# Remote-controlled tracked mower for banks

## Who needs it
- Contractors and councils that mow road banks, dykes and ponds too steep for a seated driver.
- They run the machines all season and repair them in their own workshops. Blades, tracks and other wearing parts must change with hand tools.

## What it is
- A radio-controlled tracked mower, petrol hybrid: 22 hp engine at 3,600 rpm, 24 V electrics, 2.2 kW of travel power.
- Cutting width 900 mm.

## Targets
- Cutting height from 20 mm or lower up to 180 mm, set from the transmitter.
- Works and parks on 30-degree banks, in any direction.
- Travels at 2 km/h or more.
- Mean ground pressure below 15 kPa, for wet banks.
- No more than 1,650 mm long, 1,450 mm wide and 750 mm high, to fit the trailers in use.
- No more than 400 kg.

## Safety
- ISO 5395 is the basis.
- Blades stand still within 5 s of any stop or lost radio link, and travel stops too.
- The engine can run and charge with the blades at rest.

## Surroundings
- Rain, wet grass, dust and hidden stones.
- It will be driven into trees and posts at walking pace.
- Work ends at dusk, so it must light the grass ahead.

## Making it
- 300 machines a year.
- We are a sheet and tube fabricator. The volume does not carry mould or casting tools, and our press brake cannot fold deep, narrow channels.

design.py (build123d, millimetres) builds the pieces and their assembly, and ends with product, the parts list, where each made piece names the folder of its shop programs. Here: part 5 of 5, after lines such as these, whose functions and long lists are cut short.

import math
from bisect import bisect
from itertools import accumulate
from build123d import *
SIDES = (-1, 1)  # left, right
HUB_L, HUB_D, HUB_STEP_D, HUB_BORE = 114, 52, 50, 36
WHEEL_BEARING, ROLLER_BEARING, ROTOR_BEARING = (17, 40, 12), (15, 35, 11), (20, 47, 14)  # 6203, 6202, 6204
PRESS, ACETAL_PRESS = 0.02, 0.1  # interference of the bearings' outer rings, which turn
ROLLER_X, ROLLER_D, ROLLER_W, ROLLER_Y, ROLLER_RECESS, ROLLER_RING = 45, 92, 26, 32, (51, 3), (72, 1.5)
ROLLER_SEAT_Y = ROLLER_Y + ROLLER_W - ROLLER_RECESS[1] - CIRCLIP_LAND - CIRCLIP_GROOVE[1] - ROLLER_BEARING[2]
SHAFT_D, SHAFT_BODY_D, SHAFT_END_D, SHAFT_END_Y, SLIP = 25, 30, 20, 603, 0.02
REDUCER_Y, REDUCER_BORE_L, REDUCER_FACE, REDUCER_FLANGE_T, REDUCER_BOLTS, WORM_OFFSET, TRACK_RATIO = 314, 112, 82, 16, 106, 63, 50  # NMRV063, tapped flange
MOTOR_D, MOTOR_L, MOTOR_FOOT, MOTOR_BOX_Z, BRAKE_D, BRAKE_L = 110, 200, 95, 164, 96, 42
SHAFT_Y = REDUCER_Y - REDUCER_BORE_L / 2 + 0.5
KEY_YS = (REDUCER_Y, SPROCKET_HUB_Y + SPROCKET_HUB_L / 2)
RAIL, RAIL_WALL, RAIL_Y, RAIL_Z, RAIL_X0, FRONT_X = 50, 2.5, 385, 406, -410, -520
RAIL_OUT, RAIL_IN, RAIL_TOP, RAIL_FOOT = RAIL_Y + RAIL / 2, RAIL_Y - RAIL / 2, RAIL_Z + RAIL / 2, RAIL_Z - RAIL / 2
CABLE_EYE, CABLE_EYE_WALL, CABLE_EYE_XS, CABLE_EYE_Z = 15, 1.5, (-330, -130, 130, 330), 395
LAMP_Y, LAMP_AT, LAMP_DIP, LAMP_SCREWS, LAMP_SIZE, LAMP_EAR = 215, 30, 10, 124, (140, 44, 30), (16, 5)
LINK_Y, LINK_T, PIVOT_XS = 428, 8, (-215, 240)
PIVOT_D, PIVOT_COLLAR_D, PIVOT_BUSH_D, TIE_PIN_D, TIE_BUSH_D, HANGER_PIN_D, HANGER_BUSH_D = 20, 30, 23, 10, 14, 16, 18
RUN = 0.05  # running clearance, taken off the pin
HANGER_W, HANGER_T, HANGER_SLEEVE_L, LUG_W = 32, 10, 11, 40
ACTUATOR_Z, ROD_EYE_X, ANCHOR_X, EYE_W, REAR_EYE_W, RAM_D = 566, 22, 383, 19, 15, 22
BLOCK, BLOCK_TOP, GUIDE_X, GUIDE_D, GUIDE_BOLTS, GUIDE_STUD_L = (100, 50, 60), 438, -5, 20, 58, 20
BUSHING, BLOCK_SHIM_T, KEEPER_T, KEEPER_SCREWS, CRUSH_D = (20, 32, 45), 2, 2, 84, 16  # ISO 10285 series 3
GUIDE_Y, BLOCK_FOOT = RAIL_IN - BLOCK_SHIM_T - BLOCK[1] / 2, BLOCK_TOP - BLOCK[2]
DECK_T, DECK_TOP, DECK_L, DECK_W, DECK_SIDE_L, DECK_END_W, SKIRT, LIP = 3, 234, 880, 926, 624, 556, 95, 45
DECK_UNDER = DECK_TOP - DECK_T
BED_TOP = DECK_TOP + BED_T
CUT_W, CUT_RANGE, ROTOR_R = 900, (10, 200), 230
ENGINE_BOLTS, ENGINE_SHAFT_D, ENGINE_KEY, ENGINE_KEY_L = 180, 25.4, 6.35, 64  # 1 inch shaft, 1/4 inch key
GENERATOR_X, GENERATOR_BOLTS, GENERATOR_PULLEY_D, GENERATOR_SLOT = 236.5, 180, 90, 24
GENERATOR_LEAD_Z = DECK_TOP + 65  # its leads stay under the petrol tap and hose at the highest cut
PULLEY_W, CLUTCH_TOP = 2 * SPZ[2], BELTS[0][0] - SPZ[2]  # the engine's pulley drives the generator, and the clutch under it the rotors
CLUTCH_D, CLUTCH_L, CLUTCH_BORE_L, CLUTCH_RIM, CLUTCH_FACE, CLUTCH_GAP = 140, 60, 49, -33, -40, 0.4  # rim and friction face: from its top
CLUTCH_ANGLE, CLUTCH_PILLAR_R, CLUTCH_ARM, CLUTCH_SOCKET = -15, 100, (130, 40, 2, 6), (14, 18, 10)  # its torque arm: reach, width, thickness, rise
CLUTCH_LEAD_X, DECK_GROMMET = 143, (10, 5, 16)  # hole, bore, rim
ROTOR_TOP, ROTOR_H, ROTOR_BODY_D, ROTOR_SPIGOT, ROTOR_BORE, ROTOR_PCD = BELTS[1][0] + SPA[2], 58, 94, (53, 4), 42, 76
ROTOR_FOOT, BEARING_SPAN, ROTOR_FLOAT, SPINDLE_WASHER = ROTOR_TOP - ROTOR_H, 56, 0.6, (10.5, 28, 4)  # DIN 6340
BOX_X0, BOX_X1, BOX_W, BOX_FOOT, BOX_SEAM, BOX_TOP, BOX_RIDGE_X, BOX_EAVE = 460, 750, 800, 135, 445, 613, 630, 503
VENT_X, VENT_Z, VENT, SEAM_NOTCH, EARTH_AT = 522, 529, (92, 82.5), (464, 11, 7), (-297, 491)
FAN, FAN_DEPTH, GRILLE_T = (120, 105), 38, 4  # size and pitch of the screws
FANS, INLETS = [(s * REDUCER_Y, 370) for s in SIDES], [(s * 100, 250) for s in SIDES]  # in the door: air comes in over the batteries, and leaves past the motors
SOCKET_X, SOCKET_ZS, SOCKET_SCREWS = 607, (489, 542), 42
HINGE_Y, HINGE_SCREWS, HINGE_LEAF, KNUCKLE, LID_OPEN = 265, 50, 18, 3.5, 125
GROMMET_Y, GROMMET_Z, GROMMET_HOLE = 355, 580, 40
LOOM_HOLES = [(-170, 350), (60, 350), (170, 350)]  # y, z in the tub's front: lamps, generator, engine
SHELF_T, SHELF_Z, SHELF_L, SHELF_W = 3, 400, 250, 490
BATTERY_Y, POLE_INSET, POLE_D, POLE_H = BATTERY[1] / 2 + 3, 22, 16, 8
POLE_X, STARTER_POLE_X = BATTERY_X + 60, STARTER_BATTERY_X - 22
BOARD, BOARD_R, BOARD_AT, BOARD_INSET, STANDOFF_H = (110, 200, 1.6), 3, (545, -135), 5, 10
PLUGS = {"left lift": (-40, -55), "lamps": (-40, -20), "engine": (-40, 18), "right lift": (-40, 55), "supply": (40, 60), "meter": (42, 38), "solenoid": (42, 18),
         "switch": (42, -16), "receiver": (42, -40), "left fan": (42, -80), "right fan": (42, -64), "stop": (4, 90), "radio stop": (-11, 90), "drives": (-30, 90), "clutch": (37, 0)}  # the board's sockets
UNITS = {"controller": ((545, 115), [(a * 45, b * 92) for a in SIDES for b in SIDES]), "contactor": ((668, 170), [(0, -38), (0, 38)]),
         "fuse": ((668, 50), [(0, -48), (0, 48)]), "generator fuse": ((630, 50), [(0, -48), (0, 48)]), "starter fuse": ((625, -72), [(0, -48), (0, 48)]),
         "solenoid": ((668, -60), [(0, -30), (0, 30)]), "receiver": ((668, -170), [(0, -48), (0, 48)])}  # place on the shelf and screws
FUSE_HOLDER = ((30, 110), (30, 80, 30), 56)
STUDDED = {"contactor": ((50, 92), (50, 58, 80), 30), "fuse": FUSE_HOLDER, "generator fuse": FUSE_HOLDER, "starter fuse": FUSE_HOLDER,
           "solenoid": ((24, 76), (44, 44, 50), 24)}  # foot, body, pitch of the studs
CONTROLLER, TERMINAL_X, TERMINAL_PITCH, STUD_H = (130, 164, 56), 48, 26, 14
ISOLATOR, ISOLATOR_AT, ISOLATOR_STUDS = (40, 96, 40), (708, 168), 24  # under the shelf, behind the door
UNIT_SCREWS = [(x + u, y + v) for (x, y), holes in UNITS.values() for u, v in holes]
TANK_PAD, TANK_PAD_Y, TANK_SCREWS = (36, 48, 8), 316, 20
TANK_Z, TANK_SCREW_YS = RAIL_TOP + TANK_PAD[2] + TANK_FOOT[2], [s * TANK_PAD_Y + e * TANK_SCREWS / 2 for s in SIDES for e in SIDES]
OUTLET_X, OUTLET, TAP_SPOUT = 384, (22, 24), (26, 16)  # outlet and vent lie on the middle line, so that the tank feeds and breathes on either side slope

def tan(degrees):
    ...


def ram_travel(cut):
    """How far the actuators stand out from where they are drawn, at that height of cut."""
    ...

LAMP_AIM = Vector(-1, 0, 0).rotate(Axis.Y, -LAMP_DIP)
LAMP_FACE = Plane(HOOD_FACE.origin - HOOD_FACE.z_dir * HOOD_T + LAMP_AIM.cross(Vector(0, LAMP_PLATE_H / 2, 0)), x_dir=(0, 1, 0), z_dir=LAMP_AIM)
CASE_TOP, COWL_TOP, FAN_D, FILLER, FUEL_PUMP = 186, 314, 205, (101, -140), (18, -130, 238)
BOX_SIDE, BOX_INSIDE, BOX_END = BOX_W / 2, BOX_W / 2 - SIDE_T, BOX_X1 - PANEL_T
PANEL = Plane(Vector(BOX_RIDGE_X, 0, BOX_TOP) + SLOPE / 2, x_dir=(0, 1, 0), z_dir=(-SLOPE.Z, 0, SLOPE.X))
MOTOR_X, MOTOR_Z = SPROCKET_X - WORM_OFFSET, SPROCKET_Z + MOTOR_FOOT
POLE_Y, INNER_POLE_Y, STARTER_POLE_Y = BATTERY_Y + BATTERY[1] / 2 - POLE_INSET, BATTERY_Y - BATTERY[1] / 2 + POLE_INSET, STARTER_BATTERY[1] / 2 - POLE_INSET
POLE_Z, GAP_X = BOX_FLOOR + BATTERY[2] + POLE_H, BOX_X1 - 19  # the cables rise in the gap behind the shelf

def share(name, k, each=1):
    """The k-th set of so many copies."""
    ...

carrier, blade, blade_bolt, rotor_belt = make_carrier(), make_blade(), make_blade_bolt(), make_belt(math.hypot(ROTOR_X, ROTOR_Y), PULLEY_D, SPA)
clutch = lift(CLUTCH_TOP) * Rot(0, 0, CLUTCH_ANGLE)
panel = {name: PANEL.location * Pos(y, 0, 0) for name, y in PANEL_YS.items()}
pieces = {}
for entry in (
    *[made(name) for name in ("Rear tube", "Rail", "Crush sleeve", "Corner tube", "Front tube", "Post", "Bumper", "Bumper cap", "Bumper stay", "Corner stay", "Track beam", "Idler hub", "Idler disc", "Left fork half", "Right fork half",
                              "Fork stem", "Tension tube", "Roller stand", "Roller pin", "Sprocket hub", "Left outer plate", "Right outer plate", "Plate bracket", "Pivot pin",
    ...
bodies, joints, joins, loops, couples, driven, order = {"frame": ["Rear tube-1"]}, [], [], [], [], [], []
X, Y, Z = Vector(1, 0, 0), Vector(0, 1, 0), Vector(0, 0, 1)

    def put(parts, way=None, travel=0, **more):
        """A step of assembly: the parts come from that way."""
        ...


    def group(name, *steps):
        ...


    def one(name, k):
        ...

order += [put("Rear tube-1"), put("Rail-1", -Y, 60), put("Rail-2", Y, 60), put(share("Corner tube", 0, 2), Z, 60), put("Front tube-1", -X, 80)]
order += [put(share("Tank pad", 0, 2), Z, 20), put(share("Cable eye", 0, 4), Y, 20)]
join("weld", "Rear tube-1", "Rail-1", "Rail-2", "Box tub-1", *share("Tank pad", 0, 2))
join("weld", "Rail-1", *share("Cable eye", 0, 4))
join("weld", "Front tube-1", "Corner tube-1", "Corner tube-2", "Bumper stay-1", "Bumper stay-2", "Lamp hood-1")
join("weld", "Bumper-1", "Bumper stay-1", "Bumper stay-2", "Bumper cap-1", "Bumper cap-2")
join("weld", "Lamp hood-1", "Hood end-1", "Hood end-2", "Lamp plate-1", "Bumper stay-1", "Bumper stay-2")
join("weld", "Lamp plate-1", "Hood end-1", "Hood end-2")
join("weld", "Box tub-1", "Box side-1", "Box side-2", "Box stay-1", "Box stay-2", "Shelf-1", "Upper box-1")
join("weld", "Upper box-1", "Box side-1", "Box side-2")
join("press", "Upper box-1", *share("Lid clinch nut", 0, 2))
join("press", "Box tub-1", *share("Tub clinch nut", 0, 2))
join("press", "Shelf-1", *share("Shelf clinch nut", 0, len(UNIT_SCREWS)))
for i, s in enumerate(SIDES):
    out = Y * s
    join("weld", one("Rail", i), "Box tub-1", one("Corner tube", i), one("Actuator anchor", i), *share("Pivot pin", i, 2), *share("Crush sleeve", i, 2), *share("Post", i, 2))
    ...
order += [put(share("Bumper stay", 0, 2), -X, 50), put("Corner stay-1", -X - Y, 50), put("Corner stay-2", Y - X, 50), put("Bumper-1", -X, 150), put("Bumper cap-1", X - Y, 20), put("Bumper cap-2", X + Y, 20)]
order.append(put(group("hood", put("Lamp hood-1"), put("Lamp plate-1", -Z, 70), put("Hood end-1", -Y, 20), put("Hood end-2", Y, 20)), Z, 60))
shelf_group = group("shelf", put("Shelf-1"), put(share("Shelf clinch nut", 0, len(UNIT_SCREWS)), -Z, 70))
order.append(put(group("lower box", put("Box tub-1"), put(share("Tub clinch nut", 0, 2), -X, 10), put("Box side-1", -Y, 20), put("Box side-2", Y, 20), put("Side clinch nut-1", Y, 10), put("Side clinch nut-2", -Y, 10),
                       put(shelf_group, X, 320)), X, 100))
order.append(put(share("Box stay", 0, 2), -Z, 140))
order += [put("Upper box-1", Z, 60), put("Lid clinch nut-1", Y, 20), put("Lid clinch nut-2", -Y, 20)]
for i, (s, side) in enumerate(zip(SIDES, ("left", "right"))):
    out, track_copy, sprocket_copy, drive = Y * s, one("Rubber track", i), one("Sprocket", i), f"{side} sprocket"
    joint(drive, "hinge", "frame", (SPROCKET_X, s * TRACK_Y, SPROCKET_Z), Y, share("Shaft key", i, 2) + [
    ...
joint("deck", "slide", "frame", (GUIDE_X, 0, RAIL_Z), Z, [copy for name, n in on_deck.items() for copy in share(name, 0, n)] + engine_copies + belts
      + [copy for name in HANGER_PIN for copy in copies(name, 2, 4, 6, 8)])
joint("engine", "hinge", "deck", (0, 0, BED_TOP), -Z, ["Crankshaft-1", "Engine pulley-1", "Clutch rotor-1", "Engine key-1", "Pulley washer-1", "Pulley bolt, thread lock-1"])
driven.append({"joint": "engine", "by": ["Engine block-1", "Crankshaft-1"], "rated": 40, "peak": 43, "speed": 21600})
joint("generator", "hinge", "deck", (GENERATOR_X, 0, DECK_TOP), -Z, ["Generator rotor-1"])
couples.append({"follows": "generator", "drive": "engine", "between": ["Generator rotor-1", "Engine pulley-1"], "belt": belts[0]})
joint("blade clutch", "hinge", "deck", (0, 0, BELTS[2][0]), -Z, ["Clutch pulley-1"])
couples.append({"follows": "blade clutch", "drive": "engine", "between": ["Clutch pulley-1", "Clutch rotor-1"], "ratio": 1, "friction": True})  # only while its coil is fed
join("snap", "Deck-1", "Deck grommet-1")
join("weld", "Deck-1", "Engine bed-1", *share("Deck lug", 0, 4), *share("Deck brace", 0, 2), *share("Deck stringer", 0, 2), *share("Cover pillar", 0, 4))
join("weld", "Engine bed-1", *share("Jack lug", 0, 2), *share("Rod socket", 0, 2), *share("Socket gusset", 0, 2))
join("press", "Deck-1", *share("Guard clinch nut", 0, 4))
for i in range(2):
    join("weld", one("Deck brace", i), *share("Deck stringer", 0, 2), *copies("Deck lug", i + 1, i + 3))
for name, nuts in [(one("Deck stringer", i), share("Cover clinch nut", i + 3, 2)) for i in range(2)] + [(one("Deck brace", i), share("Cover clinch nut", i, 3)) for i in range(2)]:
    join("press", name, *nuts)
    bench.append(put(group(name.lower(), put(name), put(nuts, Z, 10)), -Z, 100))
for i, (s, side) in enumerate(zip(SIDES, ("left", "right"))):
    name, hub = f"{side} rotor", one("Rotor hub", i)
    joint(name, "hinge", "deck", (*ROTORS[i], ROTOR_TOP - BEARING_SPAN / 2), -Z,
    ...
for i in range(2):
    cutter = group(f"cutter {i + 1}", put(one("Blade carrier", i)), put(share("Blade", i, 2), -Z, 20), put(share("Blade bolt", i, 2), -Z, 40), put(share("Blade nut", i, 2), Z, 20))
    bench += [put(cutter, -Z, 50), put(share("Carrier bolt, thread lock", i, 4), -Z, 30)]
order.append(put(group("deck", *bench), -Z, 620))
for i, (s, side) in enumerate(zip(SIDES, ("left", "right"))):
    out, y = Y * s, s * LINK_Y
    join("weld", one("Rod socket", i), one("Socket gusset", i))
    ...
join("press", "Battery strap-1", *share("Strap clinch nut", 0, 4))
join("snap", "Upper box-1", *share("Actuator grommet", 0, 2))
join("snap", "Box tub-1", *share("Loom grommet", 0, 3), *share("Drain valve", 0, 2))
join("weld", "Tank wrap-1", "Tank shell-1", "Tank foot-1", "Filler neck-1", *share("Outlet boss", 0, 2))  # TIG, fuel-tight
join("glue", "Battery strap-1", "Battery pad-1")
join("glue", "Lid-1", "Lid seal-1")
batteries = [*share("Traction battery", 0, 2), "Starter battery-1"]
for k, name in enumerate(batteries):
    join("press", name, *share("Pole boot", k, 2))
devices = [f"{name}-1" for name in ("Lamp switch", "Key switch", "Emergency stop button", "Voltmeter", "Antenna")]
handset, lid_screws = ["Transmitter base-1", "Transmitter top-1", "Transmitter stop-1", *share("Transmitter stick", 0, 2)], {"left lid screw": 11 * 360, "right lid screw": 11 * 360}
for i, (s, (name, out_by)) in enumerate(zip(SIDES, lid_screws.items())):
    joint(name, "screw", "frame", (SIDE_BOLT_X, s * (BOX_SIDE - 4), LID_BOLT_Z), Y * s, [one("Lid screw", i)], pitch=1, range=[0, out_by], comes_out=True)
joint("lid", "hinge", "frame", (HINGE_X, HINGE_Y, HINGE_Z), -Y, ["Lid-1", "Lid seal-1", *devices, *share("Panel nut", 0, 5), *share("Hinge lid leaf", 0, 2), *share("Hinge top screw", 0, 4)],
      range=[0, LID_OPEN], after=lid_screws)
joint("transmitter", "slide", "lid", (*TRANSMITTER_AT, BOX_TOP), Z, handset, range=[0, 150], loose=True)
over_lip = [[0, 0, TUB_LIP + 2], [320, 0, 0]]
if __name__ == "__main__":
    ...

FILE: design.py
    order += [put(share("Work lamp", 0, 2), path=[list(LAMP_FACE.y_dir * 50), list(-Z * 90)]), put(share("Lamp screw", 0, 4), LAMP_AIM, 60), put(share("Lamp nut", 0, 4), path=[list(-LAMP_AIM * 12), list(-Z * 130)]),
              put(share("Actuator grommet", 0, 2) + share("Loom grommet", 0, 3), -X, 15), put(share("Drain valve", 0, 2), -Z, 15),
              put("Earth screw-1", X, 12), put("Earth nut-1", -X, 15), put("Vent filter-1", -Y, 20), put("Vent filter-2", Y, 20), put(share("Filter screw", 0, 4), -Y, 20), put(share("Filter screw", 1, 4), Y, 20),
              put(share("Charging socket", 0, 2), -Y, 40), put(share("Socket screw", 0, 4), -Y, 15),
              put([f"{name}-1" for name in ("Motor controller", "Main contactor", "Main fuse", "Generator fuse", "Starter fuse", "Starter solenoid", "Radio receiver")] + share("Board standoff", 0, 6), Z, 220),
              put(share("Unit screw, nylon patch", 0, len(UNIT_SCREWS)), Z, 220), put("Relay board-1", Z, 220), put(share("Board screw", 0, 6), Z, 220),
              put("Battery isolator-1", X, 80), put(share("Isolator screw, nylon patch", 0, 2), Z, 220), put("Battery tray-1", path=over_lip)]
    for k, name in reversed(list(enumerate(batteries))):  # each has its leads bolted on and booted before it goes in, with the isolator open
        order.append(put(group(name.lower(), put(name), put(share("Pole boot", k, 2), Z, 15)), path=over_lip))
    door = group("door", put("Battery door-1"), put(share("Fan", 0, 2), -X, 40), put(share("Fan guard", 0, 2) + share("Inlet filter", 0, 2), X, 10), put(share("Grille screw", 0, 16), X, 20))

    order.append(put(group("strap", put("Battery strap-1"), put(share("Strap clinch nut", 0, 4), Z, 20), put("Battery pad-1", -Z, 190)), path=over_lip))
    order += [put(share("Strap screw", 0, 4), -Z, 20), put(door, X, 60), put("Door side screw-1", -Y, 15), put("Door side screw-2", Y, 15), put(share("Door foot screw", 0, 2), X, 15)]
    order.append(put(group("lid", put("Lid-1"), put("Lid seal-1", -Z, 190), put(devices, PANEL.z_dir, 50), put(share("Panel nut", 0, 5), -PANEL.z_dir, 45)), Z, 180))
    order += [put("Lid screw-1", -Y, 15), put("Lid screw-2", Y, 15), *[put([one("Hinge box leaf", i), one("Hinge lid leaf", i)], Z, 40) for i in range(2)],
              put(share("Hinge top screw", 0, 4), Z, 20), put(share("Hinge front screw", 0, 4), -X, 20)]
    wrap = group("tank wrap", put("Tank wrap-1"), put(["Filler neck-1", "Outlet boss-2"], Z, 20), put("Outlet boss-1", -Z, 20))
    order.append(put(group("tank", put(wrap), put("Tank shell-1", -X, 100), put("Tank foot-1", -Z, 20), put("Fuel tap-1", -Z, 20), put(["Fuel cap-1", "Tank vent-1"], Z, 20)), path=[[-8, 0, 0], [0, 0, 280]]))
    order += [put(share("Tank screw", 0, 4), Z, 20), put(handset, Z, 60)]

    # The isolator opens the minus lead of the 24 V pack and that of the starter battery.
    # 24 V, 200 A fuse: two batteries in series, charged by the generator (28 V, 90 A, 125 A fuse) -> contactor -> controller -> track motors (57 A each, 101 A peak).
    # 24 V, 20 A blade fuse at the main fuse: both charging sockets, side by side on the pack.
    # 24 V, 20 A blade fuse at the main fuse -> the board's XT60 plug, and there two fuses:
    #   15 A: actuators (4 A each, their potentiometers on its analogue inputs) and lamps (1.5 A). The lamp switch is an input.
    #   10 A -> key switch -> stop button -> receiver, fans (0.6 A each) and voltmeter -> the receiver's stop relay -> the run line.
    # The run line alone feeds the contactor's coil (0.4 A), the controller's enable, the brakes (1 A each), the starter solenoid's coil (1.5 A), the board's relay coils and 5 V,
    # and, through a relay on the board, the blades' clutch (2.1 A).
    # So key, stop button, radio stop or a lost link opens the contactor, shuts the brakes, declutches and brakes the blades and earths the magneto, whatever the motors feed back. The stop button's second contact earths it too.
    # Two of the receiver's channels go to the controller, and lift, start, engine off and the transmitter's blade switch to the board.
    # The board cranks the engine only with the clutch off, and after any start or stop feeds the clutch only once the blade switch has been off.
    # 12 V, 200 A fuse: starter battery -> solenoid -> starter motor (150 A), and back by the earth strap. 15 A blade fuse: the engine's charging coil.
    # A grey or sheathed cable has several cores. Lugs, plugs, cable ties and the hoses' ear clips are not drawn
    cables = []

    def lead(d, colour, *corners, on="frame"):
        """A cable that bends at 3.2 diameters round its corners. A fourth item names the body that carries a corner."""
        points, carriers = [Vector(*c[:3]) for c in corners], [c[3] if len(c) > 3 else on for c in corners]
        ways = [(b - a).normalized() for a, b in zip(points, points[1:])]
        through = [(carriers[0], points[0], ways[0])]
        for body, corner, a, b in zip(carriers[1:], points[1:], ways, ways[1:]):
            back = 3.2 * d * tan(a.get_angle(b) / 2)
            through += [(body, corner - a * back, a), (body, corner + b * back, b)]
        through.append((carriers[-1], points[-1], ways[-1]))
        cables.append({"d": d, "finish": f"{colour} rubber", "through": [[body, [round(v, 2) for v in at], [round(v, 3) for v in way]] for body, at, way in through]})

    def plug(name, rise=0):
        return BOARD_AT[0] + PLUGS[name][0], BOARD_AT[1] + PLUGS[name][1], SHELF_Z + STANDOFF_H + BOARD[2] + 10 + rise

    def behind(name, more=0):
        return tuple((panel[name] * Pos(0, 0, -42 - more)).position)

    def off_lid(name, y, z, aside=0):
        """From a device up under the lid, to its hinge, and in a bight down the box's front."""
        start, under = (panel[name] * Pos(aside, 10, -34)).position, BOX_TOP - 15
        return (*start, "lid"), (596, start.Y, under, "lid"), (BOX_X0 + 24, start.Y, under, "lid"), (BOX_X0 + 12, y, under - 8), (BOX_X0 + 12, y, z)

    def blade(name, along, over=22):
        """Where a lead leaves a holder's blade fuse, and the corner over it."""
        (x, y), top = UNITS[name][0], SHELF_Z + FUSE_HOLDER[1][2]
        return (x - 11, y + along, top), (x - 11, y + along, top + over)

    def stud(name, s, aside=0, below=0):
        """The top of one of a unit's two studs."""
        (x, y), (_, body, pitch) = UNITS[name][0], STUDDED[name]
        return x + aside, y + s * pitch / 2, SHELF_Z + body[2] + STUD_H - below

    def terminal(k, aside=0, rise=0):
        """The controller's k-th terminal."""
        x, y = UNITS["controller"][0]
        return x + TERMINAL_X + aside, y + TERMINAL_PITCH * (k - 2.5), SHELF_Z + CONTROLLER[2] + POLE_H + rise

    def up_behind(name, s, low):
        """From under the shelf, up behind it, to the side of a stud."""
        _, y, z = end = stud(name, s, 4, 6)
        return (GAP_X, y, low), (GAP_X, y, z), end

    def isolator(k, aside=0, below=0):
        """The tip of the isolator's k-th stud: machine and battery at 24 V, battery and engine at 12 V."""
        return ISOLATOR_AT[0] - ISOLATOR[0] / 2 - STUD_H + aside, ISOLATOR_AT[1] + ISOLATOR_STUDS * (k - 1.5), SHELF_Z - SHELF_T - ISOLATOR[2] / 2 - below

    # Traction circuit
    lead(9, "black", *[(POLE_X, s * (INNER_POLE_Y - POLE_D / 2), POLE_Z - 3) for s in SIDES])  # link between the batteries
    lead(9, "red", (POLE_X, -POLE_Y, POLE_Z), (POLE_X, -POLE_Y, POLE_Z + 30), *up_behind("fuse", -1, POLE_Z + 30))
    lead(9, "black", (POLE_X, POLE_Y, POLE_Z), isolator(1, 3, 4))
    x, y, z = isolator(0, 4)
    lead(9, "black", (x, y - 4, z), (x, 98, z), (GAP_X + 5, 98, z), (GAP_X + 5, 98, 461), terminal(2, 6, -3))
    lead(7, "red", stud("generator fuse", 1, 4, 6), stud("fuse", 1, -4, 6))
    lead(9, "red", stud("fuse", 1), stud("fuse", 1, 0, -44), stud("contactor", -1, 0, 6))
    lead(9, "red", stud("contactor", 1, -4, 6), (626, 178, 488), terminal(3, 6))
    for s, side, pair in zip(SIDES, ("left", "right"), ((0, 1), (5, 4))):
        for k, e, colour in zip(pair, SIDES, ("red", "black")):
            lead(7, colour, terminal(k), terminal(k, 0, 36 + 7 * e), (MOTOR_X + MOTOR_D / 2 + 9, s * (REDUCER_Y - 20), MOTOR_Z + MOTOR_BOX_Z + 7 * e))  # track motor
        x, y, z = UNITS["controller"][0][0], UNITS["controller"][0][1] + s * CONTROLLER[1] / 2, MOTOR_Z + MOTOR_L + BRAKE_L / 2
        lead(4, "grey", (x, y, SHELF_Z + 40), (x, y + s * 18, SHELF_Z + 40), (x, y + s * 18, z), (MOTOR_X, s * (REDUCER_Y - BRAKE_D / 2), z))  # its brake
        loop_z, case = ACTUATOR_Z + s * 42, f"{side} actuator"
        lead(12, "black", (ANCHOR_X - 108, s * LINK_Y, ACTUATOR_Z + s * 19, case), (ANCHOR_X - 96, s * (LINK_Y - 10), loop_z, case), (ANCHOR_X - 38, s * 390, loop_z), (BOX_X0 - 42, s * GROMMET_Y, GROMMET_Z),
             (plug(f"{side} lift")[0], s * GROMMET_Y, GROMMET_Z), (*plug(f"{side} lift")[:2], GROMMET_Z), plug(f"{side} lift"))  # conduit of the actuator and its potentiometer

    # From the deck, each with a bight for its lift
    (lamp_y, loom_z), (generator_y, _), (engine_y, _) = LOOM_HOLES
    for e, colour, end in ((-1, "red", [(600, generator_y - 4, loom_z), (GAP_X - 4, 48, 378), (GAP_X - 4, 48, 470), (640, 30, 470), stud("generator fuse", -1)]),
                           (1, "black", [(580, generator_y + 4, loom_z), isolator(0, -35), isolator(0)])):
        lead(7, colour, (GENERATOR_X + 65, e * 4, GENERATOR_LEAD_Z, "deck"), (368 + e * 4, e * 4, GENERATOR_LEAD_Z, "deck"), (368 + e * 4, e * 4 - 140, GENERATOR_LEAD_Z, "deck"), (428 - e * 4, e * 4 - 140, loom_z),
             (428 - e * 4, generator_y + e * 3.8, loom_z), *end)  # generator
    for (aside, rise), d, colour, start, end in (
            ((-3.8, -2), 7, "red", (74, 165, 340), [(560, engine_y - 3.8, loom_z - 2), (600, 120, 338), (625, 50, 338), (660, -48, 368), *up_behind("solenoid", 1, 368)]),  # starter motor
            ((3.8, -2), 7, "black", (122, 100, 330), [(500, engine_y + 3.8, loom_z - 2), (560, 204, 345), isolator(3, -45), isolator(3)]),  # earth strap
            ((0, -6.3), 3, "red", (122, 100, 316), [(520, engine_y, loom_z - 6.3), (560, 140, 340), (580, -10, 340), (600, -10, 385), (GAP_X - 8, -10, 385), (GAP_X - 8, -10, 452), (630, -10, 452),
                                                    *blade("starter fuse", 32)[::-1]]),  # charging coil
            ((0, 4.4), 6, "grey", (112, 108, 385), [(520, engine_y, loom_z + 4.4), (620, 228, 386), (GAP_X, 228, 386), (GAP_X, 228, 430), (640, 230, 515), plug("engine", 100), plug("engine")])):  # magneto
        bight_y, z = engine_y + 110 + 2 * aside, loom_z + rise
        lead(d, colour, (*start, "deck"), (155, start[1] + 30, start[2], "deck"), (230, bight_y, start[2], "deck"), (340 + aside, bight_y, z), (400 + aside, engine_y + aside, z), *end)
    socket_at = (clutch * Pos(CLUTCH_ARM[0] - CLUTCH_SOCKET[0] / 2, CLUTCH_SOCKET[1] / 2, CLUTCH_RIM + CLUTCH_ARM[3] + CLUTCH_SOCKET[2] / 2)).position
    over_deck, z = DECK_TOP + 28, loom_z + 5.7
    lead(4, "grey", (*socket_at, "deck"), (CLUTCH_LEAD_X, 0, socket_at.Z, "deck"), (CLUTCH_LEAD_X, 0, over_deck, "deck"), (CLUTCH_LEAD_X, 170, over_deck, "deck"), (230, 255, 310, "deck"), (325, 255, z),
         (405, generator_y, z), (500, generator_y, z), (540, -118, 388), (GAP_X, -118, 388), (GAP_X, -118, 452), plug("clutch", 30), plug("clutch"))  # both leads of the clutch's coil

    # Starter circuit
    lead(7, "red", (STARTER_POLE_X, -STARTER_POLE_Y, POLE_Z), (STARTER_POLE_X, -STARTER_POLE_Y, POLE_Z + 40), *up_behind("starter fuse", -1, 366))
    lead(7, "red", stud("starter fuse", 1), stud("starter fuse", 1, 0, -46), stud("solenoid", -1, 0, -26), stud("solenoid", -1))
    lead(7, "black", (STARTER_POLE_X, STARTER_POLE_Y, POLE_Z), (STARTER_POLE_X + 10, 110, 380), (560, 150, 380), isolator(2, -45), isolator(2))
    lead(4, "grey", plug("solenoid"), plug("solenoid", 18), (654, plug("solenoid")[1], 432), (654, -82, 420))  # start relay to the solenoid's coil

    # Lamps, fans, charging sockets, and the bond that earths the tank
    eye_y, under_rail = CABLE_EYE / 2 - RAIL_IN, BLOCK_FOOT - 10
    along_rail = [(x, eye_y, z) for x, z in ((370, CABLE_EYE_Z), (105, CABLE_EYE_Z), (60, under_rail), (-70, under_rail), (-110, CABLE_EYE_Z), (-365, CABLE_EYE_Z))]  # through the eyes, and under the guide block
    lead(6, "black", plug("lamps"), plug("lamps", 40), (620, -232, 460), (GAP_X, -232, 440), (GAP_X, -222, 370), (560, lamp_y, loom_z), (435, lamp_y, loom_z), (430, eye_y, 362), *along_rail,
         (RAIL_X0, eye_y + 12, under_rail), (FRONT_X - 20, -270, under_rail), (-570, -LAMP_Y, 380), (-574, -LAMP_Y, 437))
    lead(5, "black", *[(-568, s * (LAMP_Y - LAMP_SIZE[0] / 2 + LAMP_EAR[0]), 446) for s in SIDES])
    for (y, z), name in zip(FANS, ("left fan", "right fan")):  # long enough to set the door aside
        lead(3, "black", plug(name), plug(name, 46), (640, *plug(name, 46)[1:]), (705, plug(name)[1], 490), (705, y, 490), (GAP_X, y, 465), (GAP_X, y, z + FAN[0] / 2))
    lower, upper = SOCKET_ZS
    for e, colour, end in ((-1, "red", [(652, -250, 515), (657, 40, 505), blade("fuse", -10)[0]]), (1, "black", [(640, -250, 528), (612, 92, 528), terminal(2)])):
        lead(4, colour, (SOCKET_X, 24 - BOX_SIDE, upper + 6 * e), (SOCKET_X, 39 - BOX_SIDE, upper + 6 * e), (646 - 6 * e, 39 - BOX_SIDE, upper + 6 * e), *end)
        lead(4, colour, (SOCKET_X + 5 * e, 20 - BOX_SIDE, upper - 8), (SOCKET_X + 5 * e, 20 - BOX_SIDE, lower + 8))
    lead(3, "green", (BOX_X0 - 4, EARTH_AT[0], EARTH_AT[1] - 4), (BOX_X0 - 6, EARTH_AT[0] - 3, 455), (BOX_X0 - RAIL / 2 + 5, -TANK_PAD_Y + TANK_SCREWS / 2, TANK_Z + 2))

    # Stop circuit, the board's supply, and signals
    x, y, z = plug("stop")
    lead(3, "red", *off_lid("key", y - 8, 540), (x - 2, y, 530), (x - 2, y, z))
    lead(3, "red", behind("key"), behind("key", 20), behind("stop", 20), behind("stop"), on="lid")
    lead(3, "red", *off_lid("stop", 10, 548), (x + 2, y, 548), (x + 2, y, z))
    x, y, z = plug("engine")
    lead(4, "grey", *off_lid("stop", -20, 558, -7), (x, y - 7, 558), (x, y - 7, z))  # its second contact, across the magneto
    lead(5, "grey", plug("radio stop"), plug("radio stop", 50), (600, -125, 472), (672, -140, 472), (672, -140, 426))  # the receiver's supply and stop relay
    x, y, z = plug("drives")
    lead(4, "grey", (x + 4, y, z), (x + 4, y, 498), (610, 125, 498), (629, 150, 498), (629, 150, 440), (643, 150, 440))  # contactor's coil
    lead(4, "grey", (x - 4, y, z), (x - 4, y, z + 16), (x - 4, 15, z + 16), (x - 4, 33, z))  # controller's enable, and the brakes' plus
    x, y, z = plug("supply")
    lead(4, "red", blade("fuse", 4)[0], blade("fuse", 4, 86)[1], (x, y - 4, 516), (x, y - 4, z))
    lead(4, "black", terminal(2, -6, -3), terminal(2, -23, -3), (570, 15, 475), (x, y + 4, 460), (x, y + 4, z))
    lead(4, "grey", *off_lid("lamp", -150, 552), plug("switch", 130), plug("switch"))
    lead(4, "grey", *off_lid("meter", 60, 550), (560, -60, 550), plug("meter", 128), plug("meter"))
    lead(3, "black", *off_lid("antenna", 150, 568), (640, 150, 578), (630, -20, 578), (632, -160, 545), (690, -170, 525), (690, -170, 426))
    lead(5, "grey", plug("receiver"), plug("receiver", 32), (650, -175, 453), (650, -175, 426))
    lead(4, "grey", (660, -150, 426), (660, -150, 462), (604, -135, 462), (604, -35, 462), (598, 0, 425), (598, 33, 425))  # receiver to controller

    # Petrol hoses and ignition lead
    pump_x, pump_y, pump_z = FUEL_PUMP[0], FUEL_PUMP[1] - 38, BED_TOP + FUEL_PUMP[2]
    tap_z = TANK_Z - OUTLET[1] - TAP_SPOUT[1]
    lead(10, "black", (OUTLET_X, -TAP_SPOUT[0], tap_z), (OUTLET_X, -250, tap_z), (200, -300, 340), (30, -250, 345, "deck"), (pump_x, -225, pump_z, "deck"), (pump_x, pump_y, pump_z, "deck"))
    lead(10, "black", (pump_x, -150, pump_z - 17), (pump_x, -150, 415), (-60, -160, 346), (-125, -150, 346), (-175, -122, 378), on="deck")
    lead(7, "black", (60, -124, 440), (40, -175, 420), (-60, -180, 360), (-200, -170, 340), (-240, -110, 345), (-240, -70, 345), on="deck")

    def held(size, *places):
        return {"general": "ISO 2768-mK", "features": [{"at": list(at), "size": size} for at in places]}

    hub_seats = held("JS6", *[((WHEEL_BEARING[1] - PRESS) / 2, 0, s * (HUB_L - WHEEL_BEARING[2]) / 2) for s in SIDES])
    tolerances = {"Wheel hub": hub_seats, "Idler hub": hub_seats,
                  "Rotor hub": held("JS6", *[((ROTOR_BEARING[1] - PRESS) / 2, 0, ROTOR_BEARING[2] / 2 - z) for z in (ROTOR_BEARING[2], BEARING_SPAN)]),
                  "Spindle": held("js6", ((ROTOR_BEARING[0] - SLIP) / 2, 0, ROTOR_TOP - DECK_UNDER - BEARING_SPAN / 2)),
                  "Drive shaft": held("js7", *[(-(SHAFT_D - SLIP) / 2, 0, y - SHAFT_Y) for y in KEY_YS], ((SHAFT_END_D - SLIP) / 2, 0, SHAFT_END_Y - SHAFT_Y - 15)),
                  "Engine pulley": held("H7", (-ENGINE_SHAFT_D / 2, 0, -PULLEY_W / 2)),
                  "Pivot pin": held("js7", ((PIVOT_D - RUN) / 2, 0, LINK_Y - RAIL_OUT)),
                  "Hanger sleeve": held("js7", ((HANGER_PIN_D - RUN) / 2, 0, HANGER_SLEEVE_L / 2)),
                  "Carrier roller": held("JS8", ((ROLLER_BEARING[1] - ACETAL_PRESS) / 2, 0, ROLLER_SEAT_Y - ROLLER_Y + ROLLER_BEARING[2] / 2)),
                  "Axle": held("js7", *[((WHEEL_BEARING[0] - SLIP) / 2, 0, s * (HUB_L - WHEEL_BEARING[2]) / 2) for s in SIDES]),
                  "Roller pin": held("js7", *[((ROLLER_BEARING[0] - SLIP) / 2, 0, s * (ROLLER_SEAT_Y + ROLLER_BEARING[2] / 2)) for s in SIDES]),
                  "Guide block": held("H7", (BUSHING[1] / 2, 0, -BLOCK[2] / 2))}

    low, high = (ram_travel(cut) for cut in CUT_RANGE)
    product = {
        "name": "Remote-controlled tracked lawn mower",
        "yearly": 300,
        "pieces": pieces, "bodies": bodies, "joins": joins, "joints": joints, "loops": loops, "couples": couples, "drives": driven, "cables": cables, "order": order, "tolerances": tolerances,
        "stops": [{"joint": "lid", "at": LID_OPEN, "between": ["Hinge lid leaf-1", "Hinge box leaf-1"]}],
        "rolls": {"along": [-1, 0, 0], "wheels": [["left sprocket", "Sprocket-1"], ["right sprocket", "Sprocket-2"]]},
        "show": [{"move": {"left lift": low + 8, "right lift": low + 8, "engine": 540}, "seconds": 1.5},
                 {"move": {"roll": 700, "engine": 2160}, "seconds": 2.5, "steady": True},
                 {"move": {"left lift": high, "right lift": high, "engine": 2700}, "seconds": 1.5},
                 {"move": {"roll": 400, "left lift": 0, "right lift": 0, "engine": 2880}, "seconds": 1}],
        "spec": {"grams": 325000, "size": [1470, 1300, None], "volts": 24, "watts": 2200, "use": "vehicle, outdoor", "rpm": 3600},
    }
